We build teaching stations for technical schools and need a six-axis training arm, with its stand and a two-tool hand, to bolt onto our bench.
Students program it to sort and stack small blocks. It sells as part of a middle-priced station, so cost matters, but it must work like an industrial arm.

1. Volume: 200 a year.
2. Payload: 3 kg at the tool flange besides the hand, held continuously at full stretch. Reach: at least 500 mm from the vertical axis to the wrist centre.
3. Travel: waist ±150°, shoulder ±100°, elbow 160° in all, forearm roll ±140°, wrist bend ±100°, flange ±300°. Every axis reaches 150°/s within half a second.
4. Tool face to ISO 9409-1-50-4-M6, at most 190 mm from the wrist centre.
5. The hand grips blocks of 26 to 42 mm or lifts them by suction, up to 0.3 kg. Air at 5 bar and a vacuum of 0.8 bar arrive in two 4 mm tubes. A gripped block stays held if the air fails.
6. Four M6 T-slot bolts at 130 x 200 mm hold it. Foot within 250 mm square; links above the base within 220 mm across; at most 30 kg in all.
7. Our cabinet takes 220 V, 1 kVA, and gives six 200 V servo channels and 24 V. It holds the stop circuit; we supply the guarding. Its two cables unplug at the arm and cannot be swapped.
8. In a power cut no axis drops and no position is lost. Routine service of whatever keeps the positions may take five minutes.
9. Students will run axes into their ends at full speed. Only cheap wear parts may suffer, renewable on the bench with hand tools.
10. The maker is a machining and assembly shop that buys gears and motors. Tooling for large metal parts must pay back at this volume.

The designer's answer:

## What full stretch asks of each axis

With links of 270 and 285 mm, and the shoulder 12 mm ahead of the waist, the wrist centre reaches 567 mm. The tool face lies 165 mm further on. The payload alone puts 3 x 9.81 x 0.72 = 21 N m on the shoulder. Links and hand add an estimated 46, so it holds 67 N m. Reaching 180°/s in 0.3 s takes about 39 more.

A 3000 rpm motor through 100:1 gives 180°/s. Strain wave gears do this in one compact stage. I count 70% efficiency; shoulder: 1.27 x 100 x 0.7 = 89 N m.

| Axis | Asked, N m | Gear rated / peak allowed | Motor gives continuously; about three times that briefly |
|---|---|---|---|
| Waist | about 40, accelerating | 67 / 157 | 98 |
| Shoulder | 67 held, 106 accelerating | 87 / 157 | 89 |
| Elbow | about 30 | 40 / 82 | 45 |
| Roll | about 7 | 24 / 54 | 35 |
| Bend | about 7 | 22 / 54 | 22 |
| Flange | 1.5 (3 kg, 50 mm off centre) | 5.4 / 18 | 8.7 |

One size smaller fails at the shoulder: the elbow's size 20 gear is rated 40 N m, and 67 are asked. The flange's size 14 unit, rated 5.4 N m at 50:1, would fall short at the bend.

## Where the motors go

| Choice | Alternative | Why it loses |
|---|---|---|
| Shoulder: motor beside the gear, by belt | Motor in line | 60 mm to the gear's rear, 118 of motor and 55 to the idle flange make 233 mm; 220 is allowed |
| Waist: hollow gear with a frameless motor | Servo motor under a cup gear | The shoulder's gear and motor in line are at least 164 mm long, in a 137 mm base, and they block the axis that the cables need |
| Flange: frameless motor | 100 W servo motor, 99 mm long | The frameless drive takes 58.5 mm; the difference makes the wrist 205.5 mm, and 190 is allowed |
| Links: sand castings | Die castings | Six dies don't pay at 200 sets a year |

Elbow and bend follow the shoulder, with belts and servo motors inside the links. The roll follows the waist, because the wrist's leads pass through it.

## Three forked joints

Each fork has a gear in one cheek and a hollow stub with a ball bearing in the other. The gear locates the link. The stub has 0.1 mm of play in its cheek until its screws are tight, so it finds the gear's axis. Its bearing floats 0.5 mm each way. Side gaps are 2 mm. The harness enters the next link through the stub.

The belts run 1:1. At the shoulder's peak the input carries 157 / 100 / 0.7 = 2.24 N m, which on a 20.7 mm pitch radius pulls 108 N. The 9 mm belt is estimated to bear 160. Its pulley is a cup over the two input bearings, so the belt pulls between them. Slotted motor plates tension the belts.

The upper arm's shank is a closed box of about 70 x 74 mm with 5 mm walls. At 157 N m it sees less than 10 MPa. Castability sets the wall, not strength.

## Cables through turning joints

The waist's tube has a 21 mm bore for five power leads, five encoder leads, an earth wire and two air tubes. They fill about half of it. The tube turns with the turret and keeps the leads off the 3000 rpm shaft. The roll's tube, 12 mm inside, carries four leads.

The base's sockets would not pass the waist's tube, nor the 12 x 6 mm power plugs the roll's, so the leads are threaded with bare contacts. Couplers at the elbow and in the forearm let the last drives come out. The air tubes leave the turret's roof and run outside, with coils at the elbow and wrist.

The base's two sockets are M32 and M24, so the cables can't be swapped. Every motor has a spring-applied brake and a multi-turn encoder. A lithium cell keeps the turn counts. During its change a 0.22 F capacitor falls from 3.35 to 2.5 V at 0.3 mA: 0.22 x 0.85 / 0.0003 = 620 s.

## Ends of travel for careless programs

Waist, elbow and roll have steel stops and polyurethane pads. The waist's 157 N m at 60.5 mm is 2.6 kN, on 16 x 7.5 mm: 22 MPa. Shoulder and bend meet softer buffers directly. The shoulder's must take an estimated 18 J.

The flange has no stop. No electric lead passes it, and it must turn more than one revolution in all. The controller limits it to ±360°.

## Hand and stand

A bent plate carries the gripper and the cup on opposite wings. Stepped fingers take 23 to 35 mm inside and 33 to 45 at their tips. The gripper's 27 N spring closes it: 2 x 27 x 0.2 = 11 N of friction against a 2.9 N block. The 20 mm cup pulls 314 mm² x 0.08 MPa = 25 N.

The stand is two plates on four 80 mm posts. A 160 mm hole in the upper plate leaves the base's 158 mm lid within reach.

## Pieces and how they are made

| Pieces | Material | Process and what it asks |
|---|---|---|
| Six links | A356 | Sand cast with cores, then milled: 5 mm walls, 1.5° draft, 2.5 mm stock |
| Six covers | ABS V0 | Injection moulded: 2.5 mm walls, 1° draft, screws in wells |
| Stubs, carriers, motor housings, flange and tool adapters, cable tubes and their collars | 6061 | Turned, then drilled or milled where needed |
| Fingers, suction block | 6061 | Milled and drilled |
| Battery board | FR4 | Routed and drilled |
| Hollow rotor shafts, input pulleys, tool flange | 7075 | Turned, then milled or drilled |
| Input shafts, flange rotor shaft | C45 | Turned and ground |
| Stop blocks and dog | C45 | Milled, zinc plated |
| Pads and buffers | TPU | Cut and milled |
| Motor plates, lid, connector plate, hand bracket | S235, DC01, DX51D, 5052 | Laser cut; the bracket is bent |
| Stand | 6061 plates, 6063 posts | Milled; sawn profile |
| Tube bushes, tie spools, lead guard | Acetal | Turned |

Gears, motors, brakes, encoders, belts, bearings, connectors, gripper and cup are bought.

## Building and servicing it

The waist drive is built aside and lowered into the base. Turret, upper arm, elbow, roll drive, forearm and wrist follow. The harness is threaded while the base is open below and the servo motors' places are empty. Then come motors, belts, connector plate, lid, stand, covers and hand. A 4 mm pin or blade sets each axis's zero.

## Check against the brief

1. Volume of 200: the processes suit it. Cost isn't shown: bought parts, castings and machining must be quoted for 200 sets before release.
2. Payload: met for torque by calculation, 67 N m against 87. Holding it continuously isn't shown: the shoulder's motor then gives 67 / 100 / 0.7 = 0.96 of its 1.27 N m inside the closed turret, and its temperature there must be worked out and measured. Reach: met, 567 mm. The tilting loads on the gears' output bearings, above all the waist's and the roll's, must still be checked against the supplier's ratings.
3. Travel: met: ±165°, ±110°, 180°, ±160°, ±120° and ±360°; the flange's stop (see 9) will shorten the last, and must leave ±300°. Some combined poses would bring the hand to the arm or stand, and the controller must bar them. Speed: met, 180°/s, and 360 at the flange. Half a second: met by calculation at the shoulder; the other axes to be tested.
4. Tool face: met, to the standard, at 165 mm.
5. Hand: block size, grip and air failure met. The fingers' step is 5 mm, so the tips take 23 + 2 x 5 = 33 to 35 + 2 x 5 = 45 mm, and overlap the inner faces. A 6 mm step would miss blocks close to 35 mm: the inner faces are then fully open and the tips fully closed. Suction to be tested.
6. Bolt pattern: met, four 7 mm wide slots at 130 x 200 mm. Foot: met, 220 mm. Width: met, about 193 mm with the air tubes at rest. Mass: met on an estimate of 25.8 kg; weigh the first one.
7. Cables: met. Supply: to be tested. The motors' ratings add up to about 1.4 kW, so they can't all run at full power on 1 kVA. The controller must keep their joint draw below that, which may slow moves of several axes at once.
8. Positions: met, with 10 minutes for a cell change, while the cell is good. Five minutes need 2.5 + 0.0003 x 300 / 0.22 = 2.9 V at the capacitor. The diode before it takes about 0.25 V, so the cell must be changed before it sinks to 3.2 V. Power cut: every axis has a brake, but that the three servo motors' brakes hold, the shoulder's with 67 / 100 = 0.67 N m, is to be tested.
9. Crashes: missed in part. The flange has no mechanical end. It needs a padded stop with a trailing dog, which allows more than one revolution; its room and its travel, at least ±300°, have to be worked out, and the controller's ±360° must come down to suit. The waist, elbow and roll pads are crushed at full speed and renewed, but the roll's needs the forearm off. That is slow, but it takes only hand tools on the bench, as asked. What a full-speed crash puts on the gears, dogs, castings and bench bolts must be worked out before release, the gears' share against their momentary limits. All stops are to be tested.
10. Tooling: not costed. Patterns, core boxes and the covers' moulds have to be priced and spread over 200 sets a year.

Trade-offs that I accept, except where marked open:
- Open: at ±165° the shortest waist lead, about 455 mm, twists 363° a metre against a rating of 360. At the required ±150° it is 330. The lead must be made longer than 165 / 360 = 0.458 m.
- Open: near one end of the bend the hanging air tubes pass the hand's by about 10 mm and may brush them. Their run must be moved clear.
- Changing the roll drive means taking contacts out of four plugs.
- The 12 x 21 mm bearings need C3 clearance; normal spares would run clamped.
- Thick spots under the upper arm's motor window and behind the wrist's step need a feeder and chills. The first castings should be sectioned.
- There is no torque sensing, so the arm depends on the station's guarding.

The model that follows still has a flange without a stop. I won't release it until that is changed and the open points above are settled. The power limit belongs in the program of the buyer's controller; the buyer has still to be asked to set it.

design.py (build123d, millimetres) builds the pieces and their assembly, and ends with product, the parts list, where each made piece names the folder of its shop programs. Part 1 of 5:

FILE: design.py
"""Six-axis training arm, 3 kg, on its riser, with a hand of two tools."""

import functools
import math
from types import SimpleNamespace as Sizes

from build123d import *


# ---------------------------------------------------------------- axes
SHOULDER_OFFSET, SHOULDER_HEIGHT = 12, 320  # from the waist axis and the mounting face
UPPER_ARM, FOREARM, WRIST = 270, 285, 165  # shoulder to elbow, elbow to wrist centre, wrist centre to flange face
WAIST_RANGE, SHOULDER_RANGE, ELBOW_RANGE = (-165, 165), (-110, 110), (-32, 148)
ROLL_RANGE, PITCH_RANGE, FLANGE_RANGE = (-160, 160), (-30, 210), (-360, 360)  # the wrist is straight at a pitch of 90

# ---------------------------------------------------------------- shop standards
PITCH = {2.5: 0.45, 3: 0.5, 4: 0.7, 5: 0.8, 6: 1, 8: 1.25, 10: 1.5}
CLEAR = {3: 3.4, 4: 4.5, 5: 5.5, 6: 6.6, 8: 9, 10: 10.5}
HEAD = {3: 5.5, 4: 7, 5: 8.5, 6: 10, 8: 13, 10: 16}  # ISO 4762
SUNK_HEAD = {3: 6.7, 6: 13.4}  # ISO 10642
POINT = 0.18  # length of a 140 degree drill's point, in diameters
LEAD, FIT, BOND, PRESS = 0.5, 0.03, 0.05, 0.01  # lead-in chamfer; play of a pilot; gap of a bonded seat; interference of a bearing's seat
STOCK, DRAFT, WALL, PRINT = 2.5, 1.5, 5, 18  # castings: machining stock, draft, wall, length of core prints
COVER_WALL, COVER_LUG, COVER_DRAFT, WELL_D, WELL_BOSS = 2.5, 3.5, 1, 6.2, 10  # covers, with their screws in cored wells
COVER_THREAD, CLIP_THREAD, LID_THREAD, BOX_THREAD, WING_THREAD, PORT_THREAD, EARTH_THREAD = 5.5, 6.5, 7.5, 7.5, 10, 6, 6  # depths of tapped holes
PIN_D, PIN_L, PIN_GRIP, PIN_PLAY = 6, 18, 0.02, 0.05  # dowels; a reamed hole is so much under a pin that it grips, or over one that slips in
PIN_SEAT, DOWEL_SEAT = PIN_D - PIN_GRIP, PIN_D + PIN_PLAY
DOWEL_DEPTH = 9  # in the base's foot
GEAR_PILOT_L, IDLE_RUN_OUT = 3, 4  # in a barrel: the gear's pilot, and how far the bore behind the bearing runs past the idle wall
GAUGE, GAUGE_DEPTH, NOTCH_L = 4, 6, 4  # at each axis's zero, a gauge pin enters two holes or a gauge blade two notches
WAIST_NOTCH_R, ROLL_NOTCH_R, WRIST_NOTCH_R, FLANGE_NOTCH_R = 68.5, 44.5, 33.5, 28.5  # floors of the notches

# ---------------------------------------------------------------- bought drive parts
# Cup strain wave units: z runs from the output face to the input.
CUP25 = Sizes(size=25, ratio=100, flange=107, flange_t=10, nose=86, nose_l=36, spigot=67, hub=28, hub_out=6, pcd=96, n=8, m=5, ring=(80, 2),
              output=58, proud=0.5, pilot=20, centre=15, out_pcd=42, out_n=8, out_m=8, out_depth=12, out_ring=(53, 1), bore=10, bore_l=15, end_m=4,
              screw_l=25, out_screw_l=20, rim=7, grams=1390)
CUP20 = Sizes(size=20, ratio=100, flange=93, flange_t=10, nose=72, nose_l=28, spigot=56, hub=26, hub_out=7.5, pcd=82, n=8, m=5, ring=(66, 2),
              output=45, proud=0.5, pilot=14, centre=11, out_pcd=32, out_n=8, out_m=6, out_depth=9, out_ring=(40, 1), bore=10, bore_l=15, end_m=4,
              screw_l=25, out_screw_l=16, rim=7, grams=890)
CUP17 = Sizes(size=17, ratio=100, flange=79, flange_t=8, nose=63, nose_l=29, spigot=48, hub=20, hub_out=8, pcd=71, n=6, m=4, ring=(56, 1.5),
              output=38, proud=0.5, pilot=10, centre=8, out_pcd=27, out_n=6, out_m=5, out_depth=8, out_ring=(34, 1), bore=10, bore_l=15, end_m=4,
              screw_l=20, out_screw_l=12, rim=4.5, grams=620)
CUP14 = Sizes(size=14, ratio=50, flange=73, flange_t=7, nose=56, nose_l=27, spigot=38, hub=18, hub_out=7, pcd=65, n=6, m=4, ring=(53, 1),
              output=32, proud=2, pilot=11, centre=8, out_pcd=23, out_n=6, out_m=4, out_depth=8.5, out_ring=(28.5, 1), bore=8, bore_l=21, end_m=3,
              screw_l=25, out_screw_l=10, rim=5, grams=490)
SPIGOT_L, HUB_FLOOR, RUN, RACE = 3, 2, 0.1, 1.4  # RUN: play between the parts of a bought unit; RACE: how much a ball track takes off a ring's diameter
# In-line drives: z is 0 at the motor housing's front and rises to the output. Gear, frameless motor, brake and encoder lie in line; the waist's and the roll's round a cable tube.
WAIST = Sizes(size=25, flange=115, flange_t=9, pcd=102, n=12, m=4, body=90, depth=27.5, out_z=21, output=76, out_pcd=57, out_n=12, out_m=4,
              bore=29, shaft=35, in_d=42, in_z=-33.5, in_pcd=35.5, screw_l=25, thread=11, out_screw_l=16, in_screw_l=25, drive_screw_l=20, grams=(980, 420, 200),
              stator=85, stack=13, windings=24, gap_d=63, rotor_bore=51, rim=2.2, torque=1.4, motor_grams=(332, 120),
              can=94, can_flange=6, can_wall=6, can_hole=56, brake=80, brake_pcd=72, brake_grams=(330, 22, 47), tail=29, tail_bore=25, tube=24, tube_wall=1.5, wall=9, lip=0, tails_at=0, earth_at=-12)
ROLL = Sizes(size=17, flange=84, flange_t=7, pcd=74, n=12, m=3, body=64, depth=28.5, out_z=20, output=54, out_pcd=40, out_n=12, out_m=3,
             bore=19, shaft=24, in_d=32, in_z=-35.5, in_pcd=25.5, screw_l=20, thread=12, out_screw_l=12, in_screw_l=20, drive_screw_l=16, grams=(490, 200, 100),
             stator=60, stack=10, windings=19, gap_d=43, rotor_bore=33, rim=1.8, torque=0.5, motor_grams=(138, 54),
             can=68, can_flange=5, can_wall=6, can_hole=36, brake=56, brake_pcd=48, brake_grams=(160, 7, 32), tail=19, tail_bore=15, tube=14, tube_wall=1, wall=6, lip=2.5, tails_at=35, earth_at=18)
FLANGE = Sizes(flange=CUP14.flange, pcd=CUP14.pcd, n=CUP14.n, m=CUP14.m, body=52, depth=3, in_z=-9, drive_screw_l=20,
               stator=50, stack=8, windings=16, gap_d=35, rotor_bore=26, rim=1.5, torque=0.25, motor_grams=(83, 32.5),
               can=58, can_flange=4, can_wall=7, can_hole=21 + FIT, brake=46, brake_pcd=38, brake_grams=(115, 4.5, 19), tail=10, tube=0, tails_at=0, earth_at=-20)
BRAKE_L, ENCODER_L, ENCODER_WELL, ENCODER_FLOOR, ENCODER_SPIGOT, TAIL_FLAT, OUTPUT_PILOT, HOLLOW_THREAD = 16, 9, 5, 4, 1.5, 0.8, 2, 9
BRAKE_HUB, DISC_AT, DISC_T, DISC_GAP, DISC_PLAY = (4, 2, 7), 4, 1.8, 0.1, 0.05  # a brake's hub: wall, wall at its four flats, length of these; its loose disc: middle, thickness, air at each face, play on the flats
TAIL_SCREW, TAIL_SCREW_L, HUB_SCREW_AT = 2.5, 4, 4.5  # set screws of the brake's hub and the encoder's ring; the first one's place behind the motor housing
TAIL_SLOT, TAIL_SLOT_OVER = 6, 2  # a motor's tails leave by a slot in the rim of its housing, and run beside the brake; how far the slot goes past the floor
EARTH_FLAT, EARTH_AHEAD, MOTOR_EARTH_THREAD = (2.5, 6.5), 3, 5.5  # the flat for a motor housing's earth lug, so deep and long; its screw, from the housing's end
GUARD_D, GUARD_HUB, GUARD_T, GUARD_GRIP, GUARD_MOUTH = 47, 22, 1, 0.15, 1.5  # the cap between the leads and the roll's output screws
DRIVE_SCREWS_AT, CLOCK_DEPTH = (60, 180), 6  # two screws hold a drive together; their tips enter holes in the link, which lie so that it goes in one way only
TUBE_PLAY, MOUTH_R, COLLAR_WALL, COLLAR_FLANGE, COLLAR_SLEEVE, BUSH_WALL, BUSH_FLANGE = 0.2, 2, 1.5, (2.5, 1.5), 8, 2, (1.5, 3)  # a cable tube's collar and bush; flanges: how wide and thick
for drive in (WAIST, ROLL, FLANGE):
    drive.rotor_top = drive.in_z - 2
    drive.rotor_end = drive.rotor_top - drive.stack - 4
    drive.stack_end = drive.rotor_end + 2
    drive.winding_end = drive.stack_end - (drive.windings - drive.stack) / 2
    drive.can_floor = drive.winding_end - 1.5
    drive.can_end = drive.can_floor - drive.can_wall
    drive.brake_end = drive.can_end - BRAKE_L
    drive.encoder_end = drive.brake_end - ENCODER_L
    drive.tail_end = drive.brake_end - 4.5
    drive.lead_r = (drive.gap_d + drive.stator - 3) / 4
    drive.rear = drive.stator + 5
    drive.tails_r = drive.stator / 2 - 3.5
    drive.socket_r = (drive.tail + drive.brake + 1) / 4
# Servo motors with brake and absolute encoder: z is 0 at the flange face, the shaft points to +z.
FRAME60 = dict(side=60, corner=8, flange_t=7, pilot=50, pilot_l=3, pcd=70, m=5, n=4, shaft=14, shaft_l=30, key=5, hub=28, screw_l=12)
FRAME40 = dict(side=40, corner=4, flange_t=5, pilot=30, pilot_l=2.5, pcd=46, m=4, n=4, shaft=8, shaft_l=25, key=3, hub=20, screw_l=10)
MOTOR400 = Sizes(**FRAME60, watts=400, torque=1.27, length=118, grams=1550)
MOTOR200 = Sizes(**FRAME60, watts=200, torque=0.64, length=95, grams=1150)
MOTOR100 = Sizes(**FRAME40, watts=100, torque=0.32, length=99, grams=600)
POWER_PLUG, ENCODER_PLUG = Sizes(width=12, rib=1.5), Sizes(width=10, rib=0)  # the one is too wide for the other's socket, and a rib keeps that out of its own
PLUG_T, PLUG_L, PLUG_IN, SOCKET_WALL, SOCKET_SETBACK, PLUG_PITCH, COUPLER_L, COUPLER_BARB = 6, 14, 8, 1, 18, 15, 14, 0.6
# HTD belt stages, 1 : 1. tooth: half a belt tooth, along the belt and below its land; groove: a pulley's width, depth and tip radius
HTD3 = Sizes(pitch=3, teeth=44, land=0.38, back=0.8, tooth=[(0.35, 1.15), (0.65, 0.94), (0.88, 0.55), (1, 0)], groove=(2, 1.3, 0.3), neck=38)
HTD5 = Sizes(pitch=5, teeth=26, land=0.57, back=1.15, tooth=[(0.45, 2), (1, 1.7), (1.4, 1.1), (1.55, 0)], groove=(3.2, 2.16, 0.45), neck=35)
for mesh in (HTD3, HTD5):
    mesh.pd = mesh.teeth * mesh.pitch / math.pi
    mesh.od = round(mesh.pd - 2 * mesh.land, 2)
    mesh.root = mesh.od / 2 - mesh.groove[1] + mesh.groove[0] / 2
PULLEY_FLANGE, PULLEY_FLANGE_T, PULLEY_HUB_L, PULLEY_PLAY = 46, 1.2, 7.5, 0.65
# Input shaft of a belt stage: z is 0 at the wave generator's hub face.
COLLAR_D, COLLAR_L, JOURNAL_D, SEAT_D = 15, 4, 12, 10
BEARING_OD, BEARING_W, LAND_W, SEAL_W = 21, 5, 1.5, 3  # 6801, with C3 clearance because both its rings are pressed
JOURNAL_END = COLLAR_L + 2 * BEARING_W + LAND_W
TEETH_START, TEETH_W, PULLEY_END, PULLEY_BORE = 6.5, 10, 22, 29
SPIGOT_END, SEAT_END, END_THREAD = -14.5, 21.5, 8
KEY_W, KEY_SINK, KEY_RISE = 3, 1.8, 1.4  # DIN 6885
GEAR_KEY, PULLEY_KEY = (-8, 10), (18.7, 6)  # middle and length
CARRIER_T, CARRIER_NOSE = 7, 27

# ---------------------------------------------------------------- forked joints
# Links are drawn from the side: x as the product's, y up, z toward the near covers. Half widths count from the middle plane
BIG_STUB = Sizes(bore=50, od=65, width=7, name=6810, flange=92, pcd=80, gauge_r=40, hole=40, grams=52)
SMALL_STUB = Sizes(bore=30, od=42, width=7, name=6806, flange=74, pcd=63, gauge_r=29, hole=23, grams=26)
CHEEK_T, JOINT_GAP, STUB_T, STUB_PLAY, STUB_FLOAT, GAUGE_AT = 8, 2, 5, 0.1, 0.5, 90  # the gear locates a link; the idle bearing finds its axis, and floats along it
SHOULDER = Sizes(gear=CUP25, stub=BIG_STUB, motor=MOTOR400, side=-1, barrel=40, face=56, web=10, idle_wall=10, stub_at=90,
                 mesh=HTD5, belt_teeth=78, belt_w=9, motor_x=46, motor_way=-1, plate_t=5, plate_m=4, plate_screw_l=12, socket_at=180)
ELBOW = Sizes(gear=CUP20, stub=BIG_STUB, motor=MOTOR200, side=1, barrel=40, face=56, web=8, idle_wall=16, stub_at=-60,
              mesh=HTD3, belt_teeth=127, belt_w=9, motor_x=13, motor_way=-1, plate_t=5, plate_m=4, plate_screw_l=12, socket_at=90)
PITCH_JOINT = Sizes(gear=CUP17, stub=SMALL_STUB, motor=MOTOR100, side=1, barrel=26, face=48, web=6, idle_wall=10, stub_at=0,
                    mesh=HTD3, belt_teeth=108, belt_w=6, motor_x=96, motor_way=0, plate_t=4, plate_m=3, plate_screw_l=10, socket_at=90)
for fork in (SHOULDER, ELBOW, PITCH_JOINT):
    fork.plate_thread = fork.plate_screw_l - fork.plate_t + 0.5
    fork.inner = fork.barrel + JOINT_GAP
    fork.ledge = fork.inner + CHEEK_T
    fork.output = fork.ledge - fork.gear.nose_l
    fork.rear = fork.ledge + fork.gear.flange_t
    fork.hub = fork.rear + fork.gear.hub_out
    fork.belt = fork.hub + TEETH_START + TEETH_W / 2
    fork.centres = (fork.belt_teeth - fork.mesh.teeth) * fork.mesh.pitch / 2
    fork.motor_at = (fork.motor_x, fork.motor_way * math.sqrt(fork.centres**2 - fork.motor_x**2))
# Slotted motor plates, about the motor's axis: corners, then screws.
SHOULDER.plate, SHOULDER.plate_screws = [(-60, -33), (32, -33), (32, 50), (-60, 50)], [(-51, -23), (-51, 26), (-22, 41), (22, 41)]
ELBOW.plate, ELBOW.plate_screws = [(-28, -32), (28, -32), (43, -6), (43, 8), (30, 60), (-24, 60), (-43, 8), (-43, -6)], [(-37.5, -1), (37.5, -1), (-16, 51), (21, 51)]
PITCH_JOINT.plate, PITCH_JOINT.plate_screws = [(-40, -27), (33.5, -27), (33.5, 27), (-40, 27)], [(-33, -12), (-33, 12), (27.5, -21), (27.5, 21)]
SLOT_TRAVEL, PLATE_CORNER, CARRIER_GAP = 3, 5, 1  # the last: from a gear's carrier to the bosses of its cover

# ---------------------------------------------------------------- stops
# Waist, elbow and roll: a steel dog, keyed in a slot of its link, and polyurethane pads of 60 Shore D. inner, outer: the dog's radii; dog, pad: their lengths in degrees; foot: width and thickness.
WAIST.stop = Sizes(at=105, turn=WAIST_RANGE, inner=52.5, outer=68.5, dog=7.5, height=18, foot=(11, 5), screw_l=30, groove=8.5, pad=7, pad_t=10)
ELBOW.stop = Sizes(at=ELBOW.stub_at, turn=ELBOW_RANGE, inner=36, outer=48, dog=40, height=22, screws=(41, 13), thread=8, groove=12.5, pad=22, pad_t=12, window=26)
ROLL.stop = Sizes(at=15, inner=34.5, outer=47, dog=9, height=10, foot=(9.5, 3), screw_l=25, pad_radii=(32.5, 42.5), pad_t=7)
STOP_MARGIN, STOP_PLAY, STOP_CORNER, DOG_PLAY, PAD_GRIP = 0.5, 0.5, 2.5, 0.03, 0.1  # degrees from the end of a range to its pad; room round a dog in its groove, and in its slot; a pad's squeeze on each side
STOP_PIN_D, STOP_PIN_L, STOP_PIN_OUT, STOP_PIN_R, STOP_PIN_BOSS = 8, 22, 7.5, 38, (15, 19)  # the forearm's hardened pin, which meets the roll's pad; its cast boss
# Shoulder and pitch: polyurethane buffers of 95 Shore A on the floor of the fork, which the link itself meets. start, rise: along the slope from its knee, and the cast seat above it.
FRONT_BUFFER = Sizes(section=[(-47, -74), (-26, -74), (-26, -52), (-39, -44), (-47, -47)], length=76, screw_at=(-36, -62), screw_l=30, slot=(8, 15))
REAR_BUFFER = Sizes(width=15, length=72, thick=7, start=2, rise=0.5, screws=62, under_head=2.5, screw_l=8)
PITCH_BUFFER = Sizes(width=11, length=46, thick=4, start=2.5, rise=0.6, screws=36, under_head=4, screw_l=10)
BUFFER_WELL, BUFFER_THREAD, FRONT_BUFFER_HOLE, BLOCK_FILLET = 6.5, 8, 12, 1.5

# ---------------------------------------------------------------- riser
RISER_FOOT, RISER_FOOT_T, RISER_TOP, RISER_TOP_T = 220, 10, 206, 12
POST, POST_L, POST_PITCH, POST_THREAD = 20, 80, 176, 18  # 20 x 20 extrusion, slot 6
POST_SLOT = [(10, 3), (8.2, 3), (8.2, 5.5), (6.6, 5.5), (4, 2.9)]  # half a slot
RISER_CORNER, RISER_HOLE, BENCH_SLOT_L, BENCH_SLOT_W, POST_SCREW_SEAT = 6, 160, 8, 7, 5.5
BENCH_HOLES = (130, 200)  # for M6 T-slot bolts
RISER_H = RISER_FOOT_T + POST_L + RISER_TOP_T

# ---------------------------------------------------------------- base
FOOT_R, FOOT_T, FOOT_PITCH, LUG_R, DOWEL_Y = 92, 13, 140, 14, 86
BASE_R, BASE_SHOULDER_R, BASE_SHOULDER_Z, BASE_NECK_R, BASE_H = 82, 79, 88, 72, 137
WAIST_SEAT, LEDGE_T = 120, 15
BOX_END, BOX_HALF, BOX_BOTTOM, BOX_MOUTH, BOX_FRAME = 146, 48, 8, (74, 64), 12
BOX_MID = (BOX_BOTTOM + BASE_SHOULDER_Z) / 2
BOX_SCREWS, BOX_OPENING = (86, 52), (78, 69)  # the cored mouth is milled out, so that the sockets' nuts clear it at any angle
LID_D, LID_T, LID_SINK, LID_PCD, LID_MOUTH = 158, 2, 4, 148, 138
SPOTFACE_D, SPOTFACE_Z = 21, 11.5
PLATE, PLATE_T, SOCKET_FLAT, SOCKET_Z, SOCKET_L = (96, 74), 2, 1, -13, 14
SOCKETS = POWER, SIGNAL = Sizes(d=32, at=(-16.5, SOCKET_Z), cable=14), Sizes(d=24, at=(21.5, SOCKET_Z), cable=11)  # two shell sizes, so that the cables can't be swapped
CABLE_PLUG_L, EARTH_Z, AIR_AT, AIR_HOLE, AIR_D, AIR_PITCH = 46, 23, (5, 9), 13, 4, 5
BASE_EARTH_AT, EARTH_SEAT = (116, -34), (10, 0.5)  # the casting's own earth stud, through the box's floor; its spot face
BOARD, BOARD_T, BOARD_Z, STANDOFF_L = (72, 34), 1.6, 14, 25
BOARD_HOLES = [(way * 32.5, y) for way in (1, -1) for y in (13, -9)]
CELL_AT, CELL_PEGS, CELL_PEG_D = (-26, 2), [(2.75, 6), (49.23, -6)], 2.64  # holder of an AA cell
OUTLETS, OUTLET_H = [(8 * k - 20, -12.5) for k in range(6)], 6  # battery outlets

# ---------------------------------------------------------------- turret, about the shoulder axis
TURRET_R, TURRET_FRONT, TURRET_HIP, TURRET_REAR = 63, -47, (81, -36), 87
TURRET_FOOT = BASE_H + JOINT_GAP - SHOULDER_HEIGHT
TURRET_FLOOR = TURRET_FOOT + OUTPUT_PILOT + WAIST.wall
TURRET_ROOF, ROOF_KNEE, ROOF_SLOPE, ROOF_HOLE = -74, 48, 21, 66
SKIRT_TOP, SIDE_WALL = (52, -104), 12
TURRET_SCREWS = [(-41, 42), (41, 42), (-40, -72), (76, -62), (-41, -159)]
TURRET_WINDOW, FLOOR_REACH, ROOF_AIR_X = (-30, 78, TURRET_FLOOR + STOCK, -88), 33, -18
TURRET_NEAR, TURRET_FAR, TURRET_HUB, TURRET_EDGE = 86, 90, 96, 12  # faces of the covers and their edge radius
PANEL_R, PANEL_DEPTH, PANEL_CORNERS = 43, 3, [(-31, -59), (-12, -69), (20, -55), (53, -7)]
BEVEL_TOP, BEVEL_FOOT = -128, 74

# ---------------------------------------------------------------- upper arm, about the shoulder axis
SHOULDER_BARREL_R, SHANK_FRONT, SHANK_REAR, SHANK_HALF, SHANK_EDGE, SHANK_BLEND = 54, -26, 44, 37, 11, 4
ELBOW_AT, SHANK_TIE = (0, UPPER_ARM), 92
HEAD_R, BULGE_R, WAIST_AT, WAIST_R = 57, 47, (10, 225), 44
BULGE_AT = (ELBOW.motor_at[0], UPPER_ARM + ELBOW.motor_at[1])
CROTCH, CROTCH_KNEE, CROTCH_SLOPE = 213, 2, 35  # floor of the fork
HEAD_SCREWS = [(-37, 307), (37, 307), (-28, 208), (50, 205)]
HEAD_NEAR, HEAD_FAR, HEAD_EDGE = 88, 82, 9
HUB_BOSS, MOTOR_BOSS = (45, 8.5), (27.5, 4)  # radius and height of the raised discs

# ---------------------------------------------------------------- elbow housing, about the elbow axis
ELBOW_BARREL_R, NECK_R, NOSE_R, NOSE_START, NOSE_END = 52, 39.5, 49.5, 74, 147
ROLL_OUTPUT = NOSE_END + 1 + OUTPUT_PILOT
ROLL_SEAT = ROLL_OUTPUT - ROLL.out_z
TIE_AT, WIDE_TIE, SMALL_TIE = 130, (4.8, 1.3), (2.5, 1)  # cable ties: width and thickness

# ---------------------------------------------------------------- forearm and wrist, about the wrist centre
FOREARM_R, FOREARM_HALF, FOREARM_FLANGE_R, FOREARM_FLARE = 49, 41, 47.5, 92
FOREARM_END = FOREARM - NOSE_END - 1
FOREARM_WALL = FOREARM_END - OUTPUT_PILOT - ROLL.wall
FORK_HALF, FORK_END, FORK_BOSS_R, FORK_HOLE = 39, 66, 45, 48
FORK_KNEE, FORK_FLARE = FORK_HOLE / 2 + 5, PITCH_RANGE[1] - 180 + 3
FOREARM_SCREWS = [(-38.5, 22.2), (-38.5, -22.2), (48, 35), (48, -35), (124, 35), (124, -35)]
FOREARM_NEAR, FOREARM_FAR, FOREARM_EDGE = 74, 72, 8
KEYHOLE_R, KEYHOLE_HALF, KEYHOLE_END, KEYHOLE_RISE = 38, 29, 121, 7
WRIST_BARREL_R, WRIST_R, WRIST_FLAT_R = 38, 37, 47
WRIST_POCKET = (21.5, 39.5)  # half its width, and its end from the wrist centre
FLANGE_D, FLANGE_RECESS, FLANGE_RECESS_L, FLANGE_PCD, FLANGE_SKIRT, SKIRT_WALL = 63, 31.5, 6, 50, 35, 1.5  # ISO 9409-1-50-4-M6
FLANGE_WEB, FLANGE_SCREW_SEAT, FLANGE_SCREW_WELL = 13.5, 10.5, 8  # the output screws' heads lie below the recess's floor
ADAPTER_BOSS, HUB_SEAL_OD, WRIST_BORE_L, WRIST_THREAD, FLANGE_CLOCK = 28, 24, 9, 10.5, 150  # the last: degrees that turn the drive's plugs to the way of their leads
HUB_SEAL_Z = SPIGOT_L + 0.4
FLANGE_OUTPUT = WRIST - FLANGE_WEB
WRIST_END = FLANGE_OUTPUT - CUP14.nose_l - CUP14.flange_t - CUP14.rim - FLANGE.can_flange
FLANGE.hub = CUP14.rim - CUP14.hub_out
FLANGE.bearings = (FLANGE.in_z + 1, FLANGE.can_floor - BEARING_W)
FLANGE.nose, FLANGE.key = FLANGE.hub + CUP14.bore_l - 0.5, FLANGE.hub + GEAR_KEY[1] / 2 + 0.5

# ---------------------------------------------------------------- hand
TOOL_ADAPTER_T, TOOL_SPIGOT, TOOL_BORE, TOOL_PIN_DEPTH = 7, 5, 26, 7
BRACKET_T, BRACKET_FLAT, BRACKET_HALF, WING_HALF, WING_ANGLE, WING_L = 4, 44, 28, 20, 25, 48
WING_SCREWS, WING_PORT = (40, 24), 22  # along the wing and across it; the hole for the air fitting
GRIPPER = Sizes(length=42.5, width=30.6, thick=23.6, start=14, guide=(10, 50, 16), jaw=(15, 5, 8), opening=27, stroke=6, force=27)  # long-stroke parallel gripper, bore 16
FINGER = Sizes(length=35, width=14, thick=5, step=(23, 5), crank=18, lead=1.5, channel=1, channel_w=GRIPPER.jaw[2] + 0.1, holes=(4, 11))
BLOCK = Sizes(length=32, width=32, thick=24, start=14)
BRACKET_R, FITTING_HOLE, FITTING_H = 6, 13, 16.7

# ---------------------------------------------------------------- harness
POWER_LEAD, ENCODER_LEAD, EARTH_WIRE, BATTERY_LEAD, WINDING_TAIL, BEND = 5, 3.2, 2.5, 2, 3, 3.3  # diameters; bend radius in diameters
BASE_CLIP, WIDE_CLIP, SMALL_CLIP, NARROW_CLIP, CLIP_T, CLIP_W, CLIP_EAR = (30, 10), (22, 9), (18, 6), (6, 9), 1.2, 9, 5.5  # openings; wall, width, screw from the opening
POWER_COUPLER, ENCODER_COUPLER, COUPLER_T = POWER_PLUG.width + 2 * SOCKET_WALL, ENCODER_PLUG.width + 2 * SOCKET_WALL, PLUG_T + 2 * SOCKET_WALL
ELBOW_JUNCTION, FOREARM_JUNCTION = (3 * POWER_COUPLER, 2 * COUPLER_T), (POWER_COUPLER, 2 * COUPLER_T)  # openings of the clips that hold the couplers, where the harness parts
POWER_LANE, SIGNAL_LANE, LAYERS = 5.1, 3.4, (-1.7, 2.6)  # pitch of the leads side by side; the power layer and the signal layer, from the middle of a flat bundle
TUBE_LANES, CONTACT_PCD, AIR_COIL, AIR_LOOP = (8.8, 16.8), 11, 28, (-63, -118, -32)  # circles of the leads in the waist's tube and on the sockets; the air tubes' coils; foot of their loop at the shoulder
AIR_TIE, PITCH_COIL, FLANGE_COIL = 100, Sizes(at=80, turns=4), Sizes(at=118, turns=8)  # from the wrist centre: the air tubes' tie, the middle of their twin coil above it, and the top of their two coils below it
AIR_SAG = [(134, -98, -82), (114, -124, -88), (84, -132, -92)]  # where the air tubes hang under the forearm, clear of the turning hand
BASE_HUMP, BASE_LOOP = (95, 80, 34, 72), (5, 38, 1.8)  # the hump's foot, crest, fall and height; the waist loop's eighths of a turn, last run, and sag after its clip
ELBOW_LOOP, ROLL_LOOP, PITCH_LOOP = (36, 39, 69), (41, 20), (31, 36)  # how far the loops reach from their axes
LUG_T, LUG_BARREL, EARTH_WASHER_T = 0.8, (6.3, 8), 0.5  # ring terminals; where the upright one's barrel stands, and how high
ELBOW_POST, WRIST_POST, POST_FLATS, POST_STUD, POST_TAP, POST_OFFSET = 50, 30, 5.5, 6, 6.75, 4.5  # M3 pillars that the harness is tied to; the elbow's stands beside its earth screw
SPOOL_D, SPOOL_L, SPOOL_GROOVE, CLIP_SPACER = 9, 8, (5.5, 5), 8  # the spool on a pillar's tip; its groove for the tie, so thick and wide
BASE_RUN, TURRET_RUN = (0, -47), (-14, -66)  # where the clips hold the harness
HEAD_RUNS = (BULGE_AT[0], 132), (22, 171), (22, 212)  # where it leaves the shank, its couplers, and before the elbow
FOREARM_RUNS = (99, -19), (66, -24), (35, -24)  # behind the roll, its couplers, and before the pitch
LID_CLIP = (BASE_RUN[0], BASE_RUN[1] + BASE_CLIP[0] / 2 + CLIP_EAR)
TURRET_CLIP = (TURRET_RUN[0] + POWER_LANE / 2 + BASE_CLIP[0] / 2 + CLIP_EAR, TURRET_RUN[1])
HEAD_CLIPS = [(x + clip[0] / 2 + CLIP_EAR, y) for (x, y), clip in zip(HEAD_RUNS, (WIDE_CLIP, ELBOW_JUNCTION, WIDE_CLIP))]
FOREARM_EARS, CLIP_BOSS_R = (-1, 1, -1), 6  # the side on which each clip has its screw; the lobe for a screw that stands in a window
FOREARM_CLIPS = [(x, y + way * (clip[0] / 2 + CLIP_EAR)) for (x, y), clip, way in zip(FOREARM_RUNS, (SMALL_CLIP, FOREARM_JUNCTION, NARROW_CLIP), FOREARM_EARS)]


# ================================================================ features
def circle_of(pcd, n, start=0, at=(0, 0)):
    """n places, evenly spaced on a circle."""
    return [(at[0] + pcd / 2 * math.cos(a), at[1] + pcd / 2 * math.sin(a)) for a in (math.radians(start + 360 * k / n) for k in range(n))]


def corners_of(across, along, at=(0, 0)):
    return [(at[0] + i * across / 2, at[1] + k * along / 2) for i, k in ((1, 1), (-1, 1), (-1, -1), (1, -1))]


def shifted(places, by):
    return [(x + by[0], y + by[1]) for x, y in places]


class Round(float):
    """The radius of a square corner of a half section, where a plain number is its chamfer."""


def chamfered(corners):
    """Corners (diameter, z) or (diameter, z, chamfer) of a half section, as points (radius, z)."""
    points, out = [(c[0] / 2, c[1]) for c in corners], []
    for k, (c, p) in enumerate(zip(corners, points)):
        if len(c) == 2:
            out.append(p)
            continue
        for q in (points[k - 1], points[(k + 1) % len(points)]):
            out.append(tuple(a + (b - a) * c[2] / math.dist(p, q) for a, b in zip(p, q)))
    return out


def polygon(points, radius=0):
    with BuildSketch() as sketch:
        with BuildLine():
            Polyline(*points, close=True)
        make_face()
        if radius:
            fillet(sketch.vertices(), radius)
    return sketch.sketch


def turned(corners, side=1):
    """A half section revolved about z; side -1 turns it end for end."""
    rounds = [c for c in corners if isinstance(c[-1], Round)]
    with BuildSketch() as section:
        add(polygon([(r, side * z) for r, z in chamfered([c[:2] if c in rounds else c for c in corners])]))
        for d, z, radius in rounds:
            fillet(section.vertices().sort_by_distance((d / 2, side * z, 0))[0], radius)
    with BuildPart() as body:
        revolve(Plane.XZ * section.sketch, Axis.Z)
    return body.part


def cut_round(corners, places=((0, 0),), side=1, plane=Plane.XY):
    """Cuts a round hollow, given by the corners of its wall from the mouth down, at each place."""
    tool = turned([(0, corners[0][1]), *corners, *([(0, corners[-1][1])] if corners[-1][0] else [])], side)
    add([plane.location * Pos(*place) * tool for place in places], mode=Mode.SUBTRACT)


def mouth(d, top, lead=LEAD):
    return [(d + 2 * lead, top), (d, top - lead)]


def drill_depth(m, depth):
    return depth + 2 * PITCH[m]


def drilled(places, d, top, bottom, side=1, plane=Plane.XY):
    cut_round([(d, top), (d, bottom)], places, side, plane)


def blind(places, d, top, depth, side=1, plane=Plane.XY):
    cut_round([(d, top), (d, top - depth), (0, top - depth - POINT * d)], places, side, plane)


def tapped(places, m, top, depth, side=1, plane=Plane.XY):
    core, end = m - PITCH[m], top - drill_depth(m, depth)
    cut_round([(m, top), (m, top - depth), (core, top - depth), (core, end), (0, end - POINT * core)], places, side, plane)


def faced(height, side=1, plane=Plane.XY, region=None):
    """Takes off what stands above a height, everywhere or within a region."""
    extrude(plane.offset(side * height) * (region or polygon(corners_of(900, 900))), 40, dir=side * plane.z_dir, mode=Mode.SUBTRACT)


def arc_slot(radius, first, last, width):
    with BuildSketch() as slot:
        with BuildLine(mode=Mode.PRIVATE) as path:
            CenterArc((0, 0), radius, first, last - first)
        SlotArc(path.wire(), width)
    return slot.sketch


def sector(inner, outer, first, last, corner=STOP_CORNER):
    """Part of a ring, between two angles."""
    with BuildSketch() as shape:
        with BuildLine():
            arcs = [CenterArc((0, 0), radius, first, last - first) for radius in (inner, outer)]
            for end in (0, 1):
                Line(arcs[0] @ end, arcs[1] @ end)
        make_face()
        if corner:
            fillet(shape.vertices(), corner)
    return shape.sketch


def dog_outline(stop, at=0):
    return sector(stop.inner, stop.outer, at - stop.dog / 2, at + stop.dog / 2)


def dog_slot(stop):
    return grown(dog_outline(stop, stop.at), DOG_PLAY)


def in_groove(stop, middle, length):
    """So many degrees of a stop's groove."""
    return sector(stop.inner - STOP_PLAY, stop.outer + STOP_PLAY, middle - length / 2, middle + length / 2)


def pad_angles(stop, at):
    """Middles of the pads in the two ends of a groove, in which the dog stands at that angle."""
    return [at + end + way * (STOP_MARGIN + stop.dog / 2 + stop.pad / 2) for end, way in zip(stop.turn, (-1, 1))]


def stop_groove(stop, at):
    first, last = pad_angles(stop, at)
    return in_groove(stop, (first + last) / 2, last - first + stop.pad)


def milled(outline, top, depth, side=1, plane=Plane.XY):
    extrude(plane.offset(side * top) * outline, depth, dir=-side * plane.z_dir, mode=Mode.SUBTRACT)


def slope_face(knee, along, normal, buffer):
    """The seat of a flat buffer, on the slope of a fork's floor; along and normal are angles."""
    run, out = [Vector(*circle_of(2, 1, angle)[0]) for angle in (along, normal)]
    return Plane(Vector(*knee) + run * (buffer.start + buffer.width / 2) + out * buffer.rise, x_dir=run, z_dir=out)


def buffer_outline(buffer):
    return polygon(corners_of(buffer.width, buffer.length), 2)


def buffer_screws(buffer):
    return circle_of(buffer.screws, 2, 90)


def flat_seat(face, outline):
    """Keeps the draft of a core off a buffer's seat."""
    extrude(face * outline, 3, dir=-face.z_dir, mode=Mode.SUBTRACT)


def notch_line(floor):
    """The middle of a zero notch, from outside the rim."""
    return [(-floor - 3 * GAUGE, 0), (-floor - GAUGE / 2, 0)]


def zero_notch(floor, plane):
    outside, inside = notch_line(floor)
    with BuildSketch() as notch:
        SlotCenterPoint(((outside[0] + inside[0]) / 2, 0), inside, GAUGE)
    extrude(plane * notch.sketch, NOTCH_L, dir=-plane.z_dir, mode=Mode.SUBTRACT)


def grown(outline, by):
    with BuildSketch() as sketch:
        offset(outline, by)
    return sketch.sketch


def drafted(outline, up, down=None, edge=0, true_at=None):
    """A prism that tapers both ways from the parting plane z = 0; the outline holds at true_at, or at its ends."""
    down = up if down is None else down
    widest = grown(outline, (max(up, down) if true_at is None else true_at) * math.tan(math.radians(DRAFT)))
    with BuildPart() as prism:
        for height, side in ((up, 1), (down, -1)):
            if height:
                face = widest.face() if widest.face().normal_at().Z * side > 0 else -widest.face()
                add(Solid.extrude_taper(face, (0, 0, side * height), DRAFT))
        if edge:
            fillet([e for e in prism.edges() if e.bounding_box().size.Z < 0.01 and abs(e.center().Z) > 0.01], edge)
    return prism.part


def disc(radius, at=(0, 0)):
    with BuildSketch() as sketch:
        with Locations(at):
            Circle(radius)
    return sketch.sketch


def window(x0, x1, y0, y1, radius=6):
    return polygon([(x0, y0), (x1, y0), (x1, y1), (x0, y1)], radius)


def core_pin(d, start, end, side, at=(0, 0)):
    """A round core along z, with its print: d across at its start, drafted toward its end."""
    return Pos(*at) * rounded_section([(0, side * start), (d / 2, side * start, 2.5), (d / 2 - (end - start) * math.tan(math.radians(DRAFT)), side * end), (0, side * end)])


def rounded_section(corners):
    """Corners (radius, z) or (radius, z, fillet), revolved about z."""
    with BuildSketch() as section:
        add(polygon([c[:2] for c in corners]))
        for c in corners:
            if len(c) == 3:
                fillet(section.vertices().sort_by_distance((*c[:2], 0))[0], c[2])
    with BuildPart() as body:
        revolve(Plane.XZ * section.sketch, Axis.Z)
    return body.part


def fused(*solids):
    with BuildPart() as body:
        for solid in solids:
            add(solid)
    return body.part


# ================================================================ what the three forked joints share
def gear_screws(fork, at=(0, 0)):
    return circle_of(fork.gear.pcd, fork.gear.n, 180 / fork.gear.n, at)


def output_screws(gear):
    return circle_of(gear.out_pcd, gear.out_n)


def stub_screws(fork, at=(0, 0)):
    return circle_of(fork.stub.pcd, 4, fork.stub_at + 45, at)


def gauge_hole(fork, at=(0, 0)):
    return circle_of(2 * fork.stub.gauge_r, 1, fork.stub_at - fork.side * GAUGE_AT, at)


def plate_screws(fork, at=(0, 0)):
    return shifted(shifted(fork.plate_screws, fork.motor_at), at)


def cheek_cores(fork, at=(0, 0)):
    """The bore and the recess of each cheek."""
    sizes = ((fork.gear.nose, fork.gear.flange + 1, fork.side), (fork.stub.od + 1, fork.stub.flange + 2, -fork.side))
    return [core_pin(d - 2 * STOCK, start, end, side, at) for bore, recess, side in sizes
            for d, start, end in ((bore, fork.inner - 4, fork.ledge + 2 * STOCK), (recess, fork.ledge + STOCK, fork.face + PRINT))]


def machine_cheeks(fork, at=(0, 0)):
    """The gear's seat in one cheek, the stub's in the other, and the threads of the motor plate."""
    gear, stub, side = fork.gear, fork.stub, fork.side
    cut_round([(gear.flange + 1, fork.face), (gear.flange + 1, fork.ledge), *mouth(gear.nose, fork.ledge), (gear.nose, fork.inner - 1)], [at], side)
    drilled(gear_screws(fork, at), gear.m, fork.ledge, fork.inner - 1, side)
    tapped(plate_screws(fork, at), fork.plate_m, fork.face, fork.plate_thread, side)
    cut_round([(stub.flange + 2, fork.face), (stub.flange + 2, fork.ledge), *mouth(stub.od + 1, fork.ledge), (stub.od + 1, fork.inner - 1)], [at], -side)
    drilled(stub_screws(fork, at), 4, fork.ledge, fork.inner - 1, -side)
    drilled(gauge_hole(fork, at), GAUGE, fork.ledge, fork.inner - 1, -side)


def barrel_cores(fork):
    """The cored hollows of a barrel: the gear's pocket, and the mouth of the idle side."""
    return [core_pin(fork.gear.nose + 2 - 2 * STOCK, fork.output + 6, fork.barrel + PRINT, fork.side),
            core_pin(fork.stub.od - 4 - 2 * STOCK, fork.barrel - fork.idle_wall - 2, fork.barrel + PRINT, -fork.side)]


def machine_barrel(fork):
    """The pocket and pilot for the gear's output, and on the idle side the screws' seat, the bearing's seat and the gauge hole."""
    gear, stub, side, seat, inside = fork.gear, fork.stub, fork.side, fork.output - fork.web, fork.barrel - fork.idle_wall - IDLE_RUN_OUT
    cut_round([*mouth(gear.nose + 2, fork.barrel), (gear.nose + 2, fork.output - 1), (gear.output, fork.output - 1), (gear.output, fork.output),
               (gear.pilot - FIT, fork.output), (gear.pilot - FIT, fork.output + GEAR_PILOT_L - LEAD), (gear.pilot - FIT - 2 * LEAD, fork.output + GEAR_PILOT_L)], side=side)
    drilled(output_screws(gear), CLEAR[gear.out_m], fork.output, seat, side)
    cut_round([*mouth(stub.od - PRESS, fork.barrel), (stub.od - PRESS, fork.barrel - stub.width), (stub.od - 4, fork.barrel - stub.width), (stub.od - 4, inside)], side=-side)
    drilled([(0, 0)], screw_seat(gear), inside, -seat, -side)
    blind(gauge_hole(fork), GAUGE, fork.barrel, GAUGE_DEPTH, -side)


def screw_seat(gear):
    return gear.out_pcd + HEAD[gear.out_m] + 2


def drive_screws(drive, turn=0):
    return [circle_of(drive.pcd, 1, angle + 180 / drive.n - turn)[0] for angle in DRIVE_SCREWS_AT]


# ================================================================ base
BOX_FACE = Plane((BOX_END, 0, BOX_MID), x_dir=(0, 1, 0), z_dir=(1, 0, 0))
BASE_PARTING, WAIST_LEDGE = FOOT_T, WAIST_SEAT - WAIST.can_flange
DOWELS = [(0, DOWEL_Y), (0, -DOWEL_Y)]
BOX_FLOOR, WAIST_DOG_DEPTH = BOX_BOTTOM + WALL, BASE_H - WAIST_SEAT - WAIST.flange_t + STOP_PLAY


def base_skin():
    with BuildSketch() as foot:
        Circle(FOOT_R)
        for angle in (45, 135):
            SlotCenterToCenter(FOOT_PITCH * math.sqrt(2), 2 * LUG_R, rotation=angle)
        fillet([v for v in foot.vertices() if abs(math.hypot(v.X, v.Y) - FOOT_R) < 0.01 and abs(v.Y) > 1], 6)
    with BuildPart() as skin:
        add(rounded_section([(0, FOOT_T), (BASE_R + 6, FOOT_T), (BASE_R + 6, FOOT_T + 0.5), (BASE_R, FOOT_T + 3, 4), (BASE_SHOULDER_R, BASE_SHOULDER_Z - 2, 5), (BASE_NECK_R + 1.3, BASE_SHOULDER_Z + 3, 4),
                             (BASE_NECK_R, BASE_H + STOCK), (0, BASE_H + STOCK)]))
        add(Pos(Z=BASE_PARTING) * drafted(window(40, BOX_END + STOCK + 2, -BOX_HALF - 2, BOX_HALF + 2, 3), BASE_SHOULDER_Z - BASE_PARTING, BASE_PARTING - BOX_BOTTOM, 2, true_at=0.1))
        fillet([edge for edge in skin.edges(Select.NEW) if edge.bounding_box().size.Z > BOX_MID], 3)
        add(Pos(Z=BASE_PARTING) * drafted(foot.sketch, 0, FOOT_T + STOCK))
    return skin.part


def base_cores():
    ledge, room_r, neck_r = WAIST_LEDGE, BASE_R - WALL, BASE_NECK_R - WALL
    bore_r, well_r, mouth_r = WAIST.can / 2 - STOCK, WAIST.flange / 2 + 1 - STOCK, LID_MOUTH / 2
    column = rounded_section([(0, -PRINT), (mouth_r - 1, -PRINT), (mouth_r, FOOT_T + 4, 2), (room_r, FOOT_T + 4, 4), (BASE_SHOULDER_R - WALL, BASE_SHOULDER_Z - 6, 4), (neck_r, BASE_SHOULDER_Z - 1, 4),
                              (neck_r, ledge - LEDGE_T, 6), (bore_r, ledge - LEDGE_T), (bore_r - 0.4, ledge + STOCK), (well_r, ledge + STOCK, 2.5), (well_r - 1.2, BASE_H + PRINT), (0, BASE_H + PRINT)])
    with BuildPart() as box:
        extrude(BOX_FACE.offset(STOCK + 8) * window(-BOX_MOUTH[0] / 2, BOX_MOUTH[0] / 2, -BOX_MOUTH[1] / 2, BOX_MOUTH[1] / 2, 4), -100)
        add(Pos(Z=BOX_MID) * drafted(window(60, BOX_END - BOX_FRAME, WALL - BOX_HALF, BOX_HALF - WALL, 6), BASE_SHOULDER_Z - WALL - BOX_MID, edge=3))
    with BuildPart() as tail_print:
        add(Pos(Z=BASE_PARTING) * drafted(window(BOX_END - 10, BOX_END + STOCK + PRINT + 4, -BOX_HALF + 6, BOX_HALF - 6, 2), BASE_SHOULDER_Z - 4 - BASE_PARTING, 0, true_at=0.1))
        faced(0.5 - STOCK, -1, BOX_FACE)
    return [fused(column, box.part, tail_print.part)]


def box_opening():
    return polygon(corners_of(*BOX_OPENING), PLATE_CORNER)

def make_base():
    ledge = WAIST_LEDGE
    with BuildPart() as base:
        add(base_skin())
        add(base_cores(), mode=Mode.SUBTRACT)
        faced(0, -1)
        faced(BASE_H)
        faced(0, plane=BOX_FACE)
        milled(box_opening(), 0, BOX_FRAME + 1, plane=BOX_FACE)
        # seat of the waist drive
        cut_round([*mouth(WAIST.flange + 2, BASE_H), (WAIST.flange + 2, ledge), *mouth(WAIST.can, ledge), (WAIST.can, ledge - LEDGE_T - 1)])
        tapped(circle_of(WAIST.pcd, WAIST.n), WAIST.m, ledge, WAIST.thread)
        blind(drive_screws(WAIST), CLEAR[3], ledge, CLOCK_DEPTH)
        milled(dog_slot(WAIST.stop), BASE_H, WAIST_DOG_DEPTH)
        zero_notch(WAIST_NOTCH_R, Plane.XY.offset(BASE_H))
        # foot: four M10 bolts and two dowels
        drilled(corners_of(FOOT_PITCH, FOOT_PITCH), CLEAR[10], FOOT_T, 0)
        drilled(corners_of(FOOT_PITCH, FOOT_PITCH), SPOTFACE_D, FOOT_T + 5, SPOTFACE_Z)
        blind(DOWELS, DOWEL_SEAT, 0, DOWEL_DEPTH, -1)
        # recess of the lid
        cut_round([*mouth(LID_D + 1, 0), (LID_D + 1, -LID_SINK)], side=-1)
        tapped(circle_of(LID_PCD, 4, 45), 3, -LID_SINK, LID_THREAD, -1)
        tapped(corners_of(*BOX_SCREWS), 4, 0, BOX_THREAD, plane=BOX_FACE)
        # earth stud, on a bare spot face
        drilled([BASE_EARTH_AT], EARTH_SEAT[0], BOX_BOTTOM + EARTH_SEAT[1], BOX_BOTTOM)
        drilled([BASE_EARTH_AT], CLEAR[4], BOX_FLOOR, BOX_BOTTOM)
    return base.part


# ================================================================ turret
FOOT_FACE = Plane((SHOULDER_OFFSET, TURRET_FOOT, 0), x_dir=(1, 0, 0), z_dir=(0, -1, 0))
ROOF_FACE = Plane((SHOULDER_OFFSET, TURRET_ROOF, 0), x_dir=(1, 0, 0), z_dir=(0, 1, 0))
REAR_SEAT = slope_face((ROOF_KNEE, TURRET_ROOF), -ROOF_SLOPE, 90 - ROOF_SLOPE, REAR_BUFFER)


def turret_outline(bottom, corner):
    with BuildSketch() as outline:
        reach, bearing = math.hypot(*TURRET_HIP), math.atan2(TURRET_HIP[1], TURRET_HIP[0])
        touch = bearing + math.acos(TURRET_R / reach)
        notch = (TURRET_FRONT, -math.sqrt(TURRET_R**2 - TURRET_FRONT**2))
        with BuildLine():
            tangent = (TURRET_R * math.cos(touch), TURRET_R * math.sin(touch))
            ThreePointArc(tangent, (0, TURRET_R), notch)
            Polyline(notch, (TURRET_FRONT, bottom), (TURRET_REAR + (TURRET_FLOOR - bottom) * (TURRET_REAR - TURRET_HIP[0]) / (TURRET_HIP[1] - TURRET_FLOOR), bottom), TURRET_HIP, tangent)
        make_face()
        fillet(outline.vertices().sort_by_distance((*notch, 0))[0], 50)
        fillet(outline.vertices().sort_by_distance((*TURRET_HIP, 0))[0], 40)
        fillet(outline.vertices().sort_by(Axis.Y)[:2], corner)
    return outline.sketch


def fork_floor(points, top):
    """The gap of a fork above a floor line, out to its core print."""
    return polygon([*points, (points[-1][0], top), (points[0][0], top)], 8)


def roof_line(drop=0):
    rear = TURRET_REAR + PRINT
    return [(-TURRET_R - PRINT, TURRET_ROOF - drop), (ROOF_KNEE, TURRET_ROOF - drop), (rear, TURRET_ROOF - drop - (rear - ROOF_KNEE) * math.tan(math.radians(ROOF_SLOPE)))]


def turret_skin():
    top, foot = SHOULDER.face + STOCK, TURRET_FLOOR + STOCK - TURRET_FOOT
    with BuildPart() as skin:
        add(FOOT_FACE * rounded_section([(0, -foot), (BASE_NECK_R - 1, -foot), (SKIRT_TOP[0], TURRET_FOOT - SKIRT_TOP[1]), (0, TURRET_FOOT - SKIRT_TOP[1])]))
        for side in (1, -1):
            faced(top, side)
        add(FOOT_FACE * turned([(0, STOCK), (2 * BASE_NECK_R, STOCK), (2 * BASE_NECK_R, -foot, 1), (0, -foot)]))
        add(drafted(turret_outline(TURRET_FOOT - STOCK - 0.5, 8), top, true_at=SHOULDER.face))
    return skin.part


def turret_cores():
    x, y = SHOULDER.motor_at
    half, reach = SHOULDER.motor.side / 2 + 2, SHOULDER.face + PRINT
    with BuildSketch() as room:
        add(grown(turret_outline(TURRET_FLOOR + STOCK + 1.2 - WALL, 16), -WALL))
        add(fork_floor(roof_line(WALL + 2), 2 * TURRET_R), mode=Mode.SUBTRACT)
        fillet([v for v in room.vertices() if v.Y > TURRET_ROOF - 25 and (v.X < TURRET_FRONT + 10 or v.X > TURRET_REAR - 15) and v.Y < TURRET_ROOF], 7)
    with BuildPart() as gap:
        add(drafted(fork_floor(roof_line(), TURRET_R + PRINT), SHOULDER.inner, edge=3, true_at=SHOULDER.barrel))
        flat_seat(REAR_SEAT, buffer_outline(REAR_BUFFER))
        (front, _), (rear, _), *_ = FRONT_BUFFER.section
        flat_seat(ROOF_FACE, window(front + 1 - SHOULDER_OFFSET, rear - SHOULDER_OFFSET, -FRONT_BUFFER.length / 2, FRONT_BUFFER.length / 2, 2))
    return [fused(gap.part,
                  drafted(room.sketch, SHOULDER.face - SIDE_WALL, edge=4),
                  ROOF_FACE * turned([(0, 4), (ROOF_HOLE, 4), (ROOF_HOLE, -12), (0, -12)]),
                  Pos(Z=30) * drafted(window(*TURRET_WINDOW), reach - 30, 0, true_at=0.1),
                  Pos(Z=-30) * drafted(window(x - half - 10, x + half, y - half - 2, y + half + 2), 0, reach - 30, true_at=SHOULDER.face - 30),
                  *cheek_cores(SHOULDER))]


def turret_screws(side):
    return TURRET_SCREWS + [(78, -163) if side < 0 else (82, -150)]


def floor_pocket():
    return window(SHOULDER_OFFSET - 42, SHOULDER_OFFSET + 42, TURRET_FLOOR, TURRET_FLOOR + 22, 10.5)


def make_turret():
    with BuildPart() as turret:
        add(turret_skin())
        add(turret_cores(), mode=Mode.SUBTRACT)
        for side in (1, -1):
            faced(SHOULDER.face, side, region=window(-100, 120, TURRET_FLOOR, 100, 0))
            tapped(turret_screws(side), 3, SHOULDER.face, COVER_THREAD, side)
            drilled([FRONT_BUFFER.screw_at], 5, SHOULDER.face, SHOULDER.inner - 1, side)
        drilled(buffer_screws(REAR_BUFFER), 3, 0, -BUFFER_THREAD, plane=REAR_SEAT)
        machine_cheeks(SHOULDER)
        tapped([TURRET_CLIP], 3, SHOULDER.face, CLIP_THREAD)  # harness clip
        # floor, on the waist gear's output
        extrude(Plane.XY.offset(-FLOOR_REACH) * floor_pocket(), 3 * FLOOR_REACH, mode=Mode.SUBTRACT)
        faced(0, plane=FOOT_FACE)
        machine_output_seat(WAIST, FOOT_FACE)
        # stop groove; its pads go in from above, under the cable cover
        milled(stop_groove(WAIST.stop, -WAIST.stop.at), 0, WAIST.stop.groove, plane=FOOT_FACE)
        for angle in pad_angles(WAIST.stop, -WAIST.stop.at):
            milled(in_groove(WAIST.stop, angle, WAIST.stop.pad), 0, TURRET_FLOOR - TURRET_FOOT, plane=FOOT_FACE)
        zero_notch(WAIST_NOTCH_R, FOOT_FACE)
    return turret.part


def collar_sizes(drive):
    """Diameters of a tube collar's sleeve and flange."""
    return drive.tube + 2 * COLLAR_WALL, drive.shaft + 2 * COLLAR_FLANGE[0]


def collar_recess(drive):
    """Diameter and floor of the recess that traps the collar's flange on the gear's output."""
    return collar_sizes(drive)[1] + 1, -OUTPUT_PILOT - COLLAR_FLANGE[1] - 0.1


def machine_output_seat(drive, plane):
    sleeve, (recess, floor), inside = collar_sizes(drive)[0], collar_recess(drive), -OUTPUT_PILOT - drive.wall
    cut_round([*mouth(drive.output, 0), (drive.output, -OUTPUT_PILOT), (recess, -OUTPUT_PILOT), (recess, floor), *mouth(sleeve, floor), (sleeve, inside)], plane=plane)
    drilled(circle_of(drive.out_pcd, drive.out_n), CLEAR[drive.out_m], 0, inside, plane=plane)


# ================================================================ upper arm
def head_outline():
    with BuildSketch() as outline:
        with Locations(BULGE_AT):
            Circle(BULGE_R)
        with Locations(WAIST_AT):
            Circle(WAIST_R)
        lean, opening = math.atan2(WAIST_AT[1] - BULGE_AT[1], WAIST_AT[0] - BULGE_AT[0]), math.acos((BULGE_R - WAIST_R) / math.dist(WAIST_AT, BULGE_AT))
        add(polygon([(at[0] + r * math.cos(lean + way * opening), at[1] + r * math.sin(lean + way * opening))
                     for at, r, way in ((BULGE_AT, BULGE_R, -1), (WAIST_AT, WAIST_R, -1), (WAIST_AT, WAIST_R, 1), (BULGE_AT, BULGE_R, 1))]))
        with Locations(ELBOW_AT):
            Circle(HEAD_R)
        fillet([v for v in outline.vertices() if abs(math.dist((v.X, v.Y), ELBOW_AT) - HEAD_R) < 0.01 and v.Y < UPPER_ARM - 1], 20)
    return outline.sketch


def crotch_line(drop=0):
    front = -HEAD_R - PRINT
    return [(front, CROTCH - drop - (CROTCH_KNEE - front) * math.tan(math.radians(CROTCH_SLOPE))), (CROTCH_KNEE, CROTCH - drop), (HEAD_R + PRINT, CROTCH - drop)]


def shank_outline(wall=0):
    return window(SHANK_FRONT + wall, SHANK_REAR - wall, -10, BULGE_AT[1], 15 - wall)


def upper_arm_skin():
    with BuildPart() as skin:
        add(drafted(shank_outline(), SHANK_HALF, edge=SHANK_EDGE))
        for end in (drafted(disc(SHOULDER_BARREL_R), SHOULDER.barrel + STOCK, edge=4), drafted(head_outline(), ELBOW.face + STOCK, true_at=ELBOW.face)):
            add(end)
            fillet(skin.edges(Select.NEW), SHANK_BLEND)
    return skin.part


def upper_arm_cores():
    x, y = BULGE_AT
    half, reach = ELBOW.motor.side / 2 + 2, ELBOW.face + PRINT
    with BuildSketch() as chamber:
        add(grown(head_outline(), -WALL))
        add(fork_floor(crotch_line(WALL + 2.5), UPPER_ARM + 2 * HEAD_R), mode=Mode.SUBTRACT)
        fillet([v for v in chamber.vertices() if y + 20 < v.Y < CROTCH and abs(v.X - x) > 30], 7)
    with BuildSketch() as cable_window:
        add(window(x - 22, x + 22, y - 20, y + half + 10, 10))
        add(grown(head_outline(), -WALL - 0.5) & window(x - 22, x + 22, y - BULGE_R, y, 0))
        fillet([v for v in cable_window.vertices() if v.Y < y - 20 and abs(v.X - x) > 21], 8)
    with BuildSketch() as lobe:
        SlotCenterPoint((CLIP_BOSS_R, 0), (0, 0), 2 * CLIP_BOSS_R)
    with BuildPart() as cable_way:
        add(Pos(Z=-30) * drafted(cable_window.sketch, 0, reach - 30, true_at=12))
        add(Pos(*HEAD_CLIPS[0], -reach) * drafted(lobe.sketch, reach - 30, 0), mode=Mode.SUBTRACT)
    with BuildPart() as room:
        add(drafted(shank_outline(WALL), SHANK_HALF - WALL, edge=SHANK_EDGE - WALL))
        add(drafted(disc(SHOULDER_BARREL_R - WALL - 2), SHOULDER.barrel - 10, 12, edge=4))
        for side, floor in ((SHOULDER.side, SHOULDER.output - SHOULDER.web - STOCK), (-SHOULDER.side, SHOULDER.barrel - 10)):
            add(turned([(0, floor), (2 * SHOULDER_BARREL_R - 6, floor, 4), (2 * SHOULDER_BARREL_R - 6, 50), (0, 50)], side), mode=Mode.SUBTRACT)
    pocket, idle = barrel_cores(SHOULDER)
    return [fused(room.part, idle,
                  drafted(chamber.sketch, ELBOW.face - SIDE_WALL, edge=4),
                  Pos(Z=30) * drafted(window(x - half, x + half, y - half - 1.5, y + half + 10, 11), reach - 30, 0, true_at=ELBOW.face - 30),
                  cable_way.part),
            fused(drafted(fork_floor(crotch_line(), UPPER_ARM + HEAD_R + PRINT), ELBOW.inner, edge=3), *cheek_cores(ELBOW, ELBOW_AT)),
            pocket]


def head_screws(side):
    return HEAD_SCREWS + (circle_of(2 * BULGE_R - 10, 1, -90, BULGE_AT) if side > 0 else [circle_of(2 * BULGE_R - 10, 1, angle, BULGE_AT)[0] for angle in (-135, -45)])


def pad_window():
    """Opposite the elbow's dog: with the stub off, each pad can be turned under it and lifted out."""
    return in_groove(ELBOW.stop, ELBOW.stop.at + 180, ELBOW.stop.window)


def make_upper_arm():
    with BuildPart() as arm:
        add(upper_arm_skin())
        add(upper_arm_cores(), mode=Mode.SUBTRACT)
        for side in (1, -1):
            faced(ELBOW.face, side)
            faced(SHOULDER.barrel, side, region=disc(SHOULDER_BARREL_R + 3))
            tapped(head_screws(side), 3, ELBOW.face, COVER_THREAD, side)
        machine_barrel(SHOULDER)
        machine_cheeks(ELBOW, ELBOW_AT)
        for opening in (dog_slot(ELBOW.stop), pad_window()):
            milled(Pos(*ELBOW_AT) * opening, ELBOW.face, ELBOW.face - ELBOW.inner + 1, -1)
        tapped(HEAD_CLIPS, 3, ELBOW.face, CLIP_THREAD, -1)  # harness clips
    return arm.part


# ================================================================ elbow housing
NOSE_FACE = Plane((-NOSE_END, 0, 0), x_dir=(0, 1, 0), z_dir=(-1, 0, 0))
ROLL_LEDGE = NOSE_END - ROLL_SEAT + ROLL.can_flange  # below the nose's face
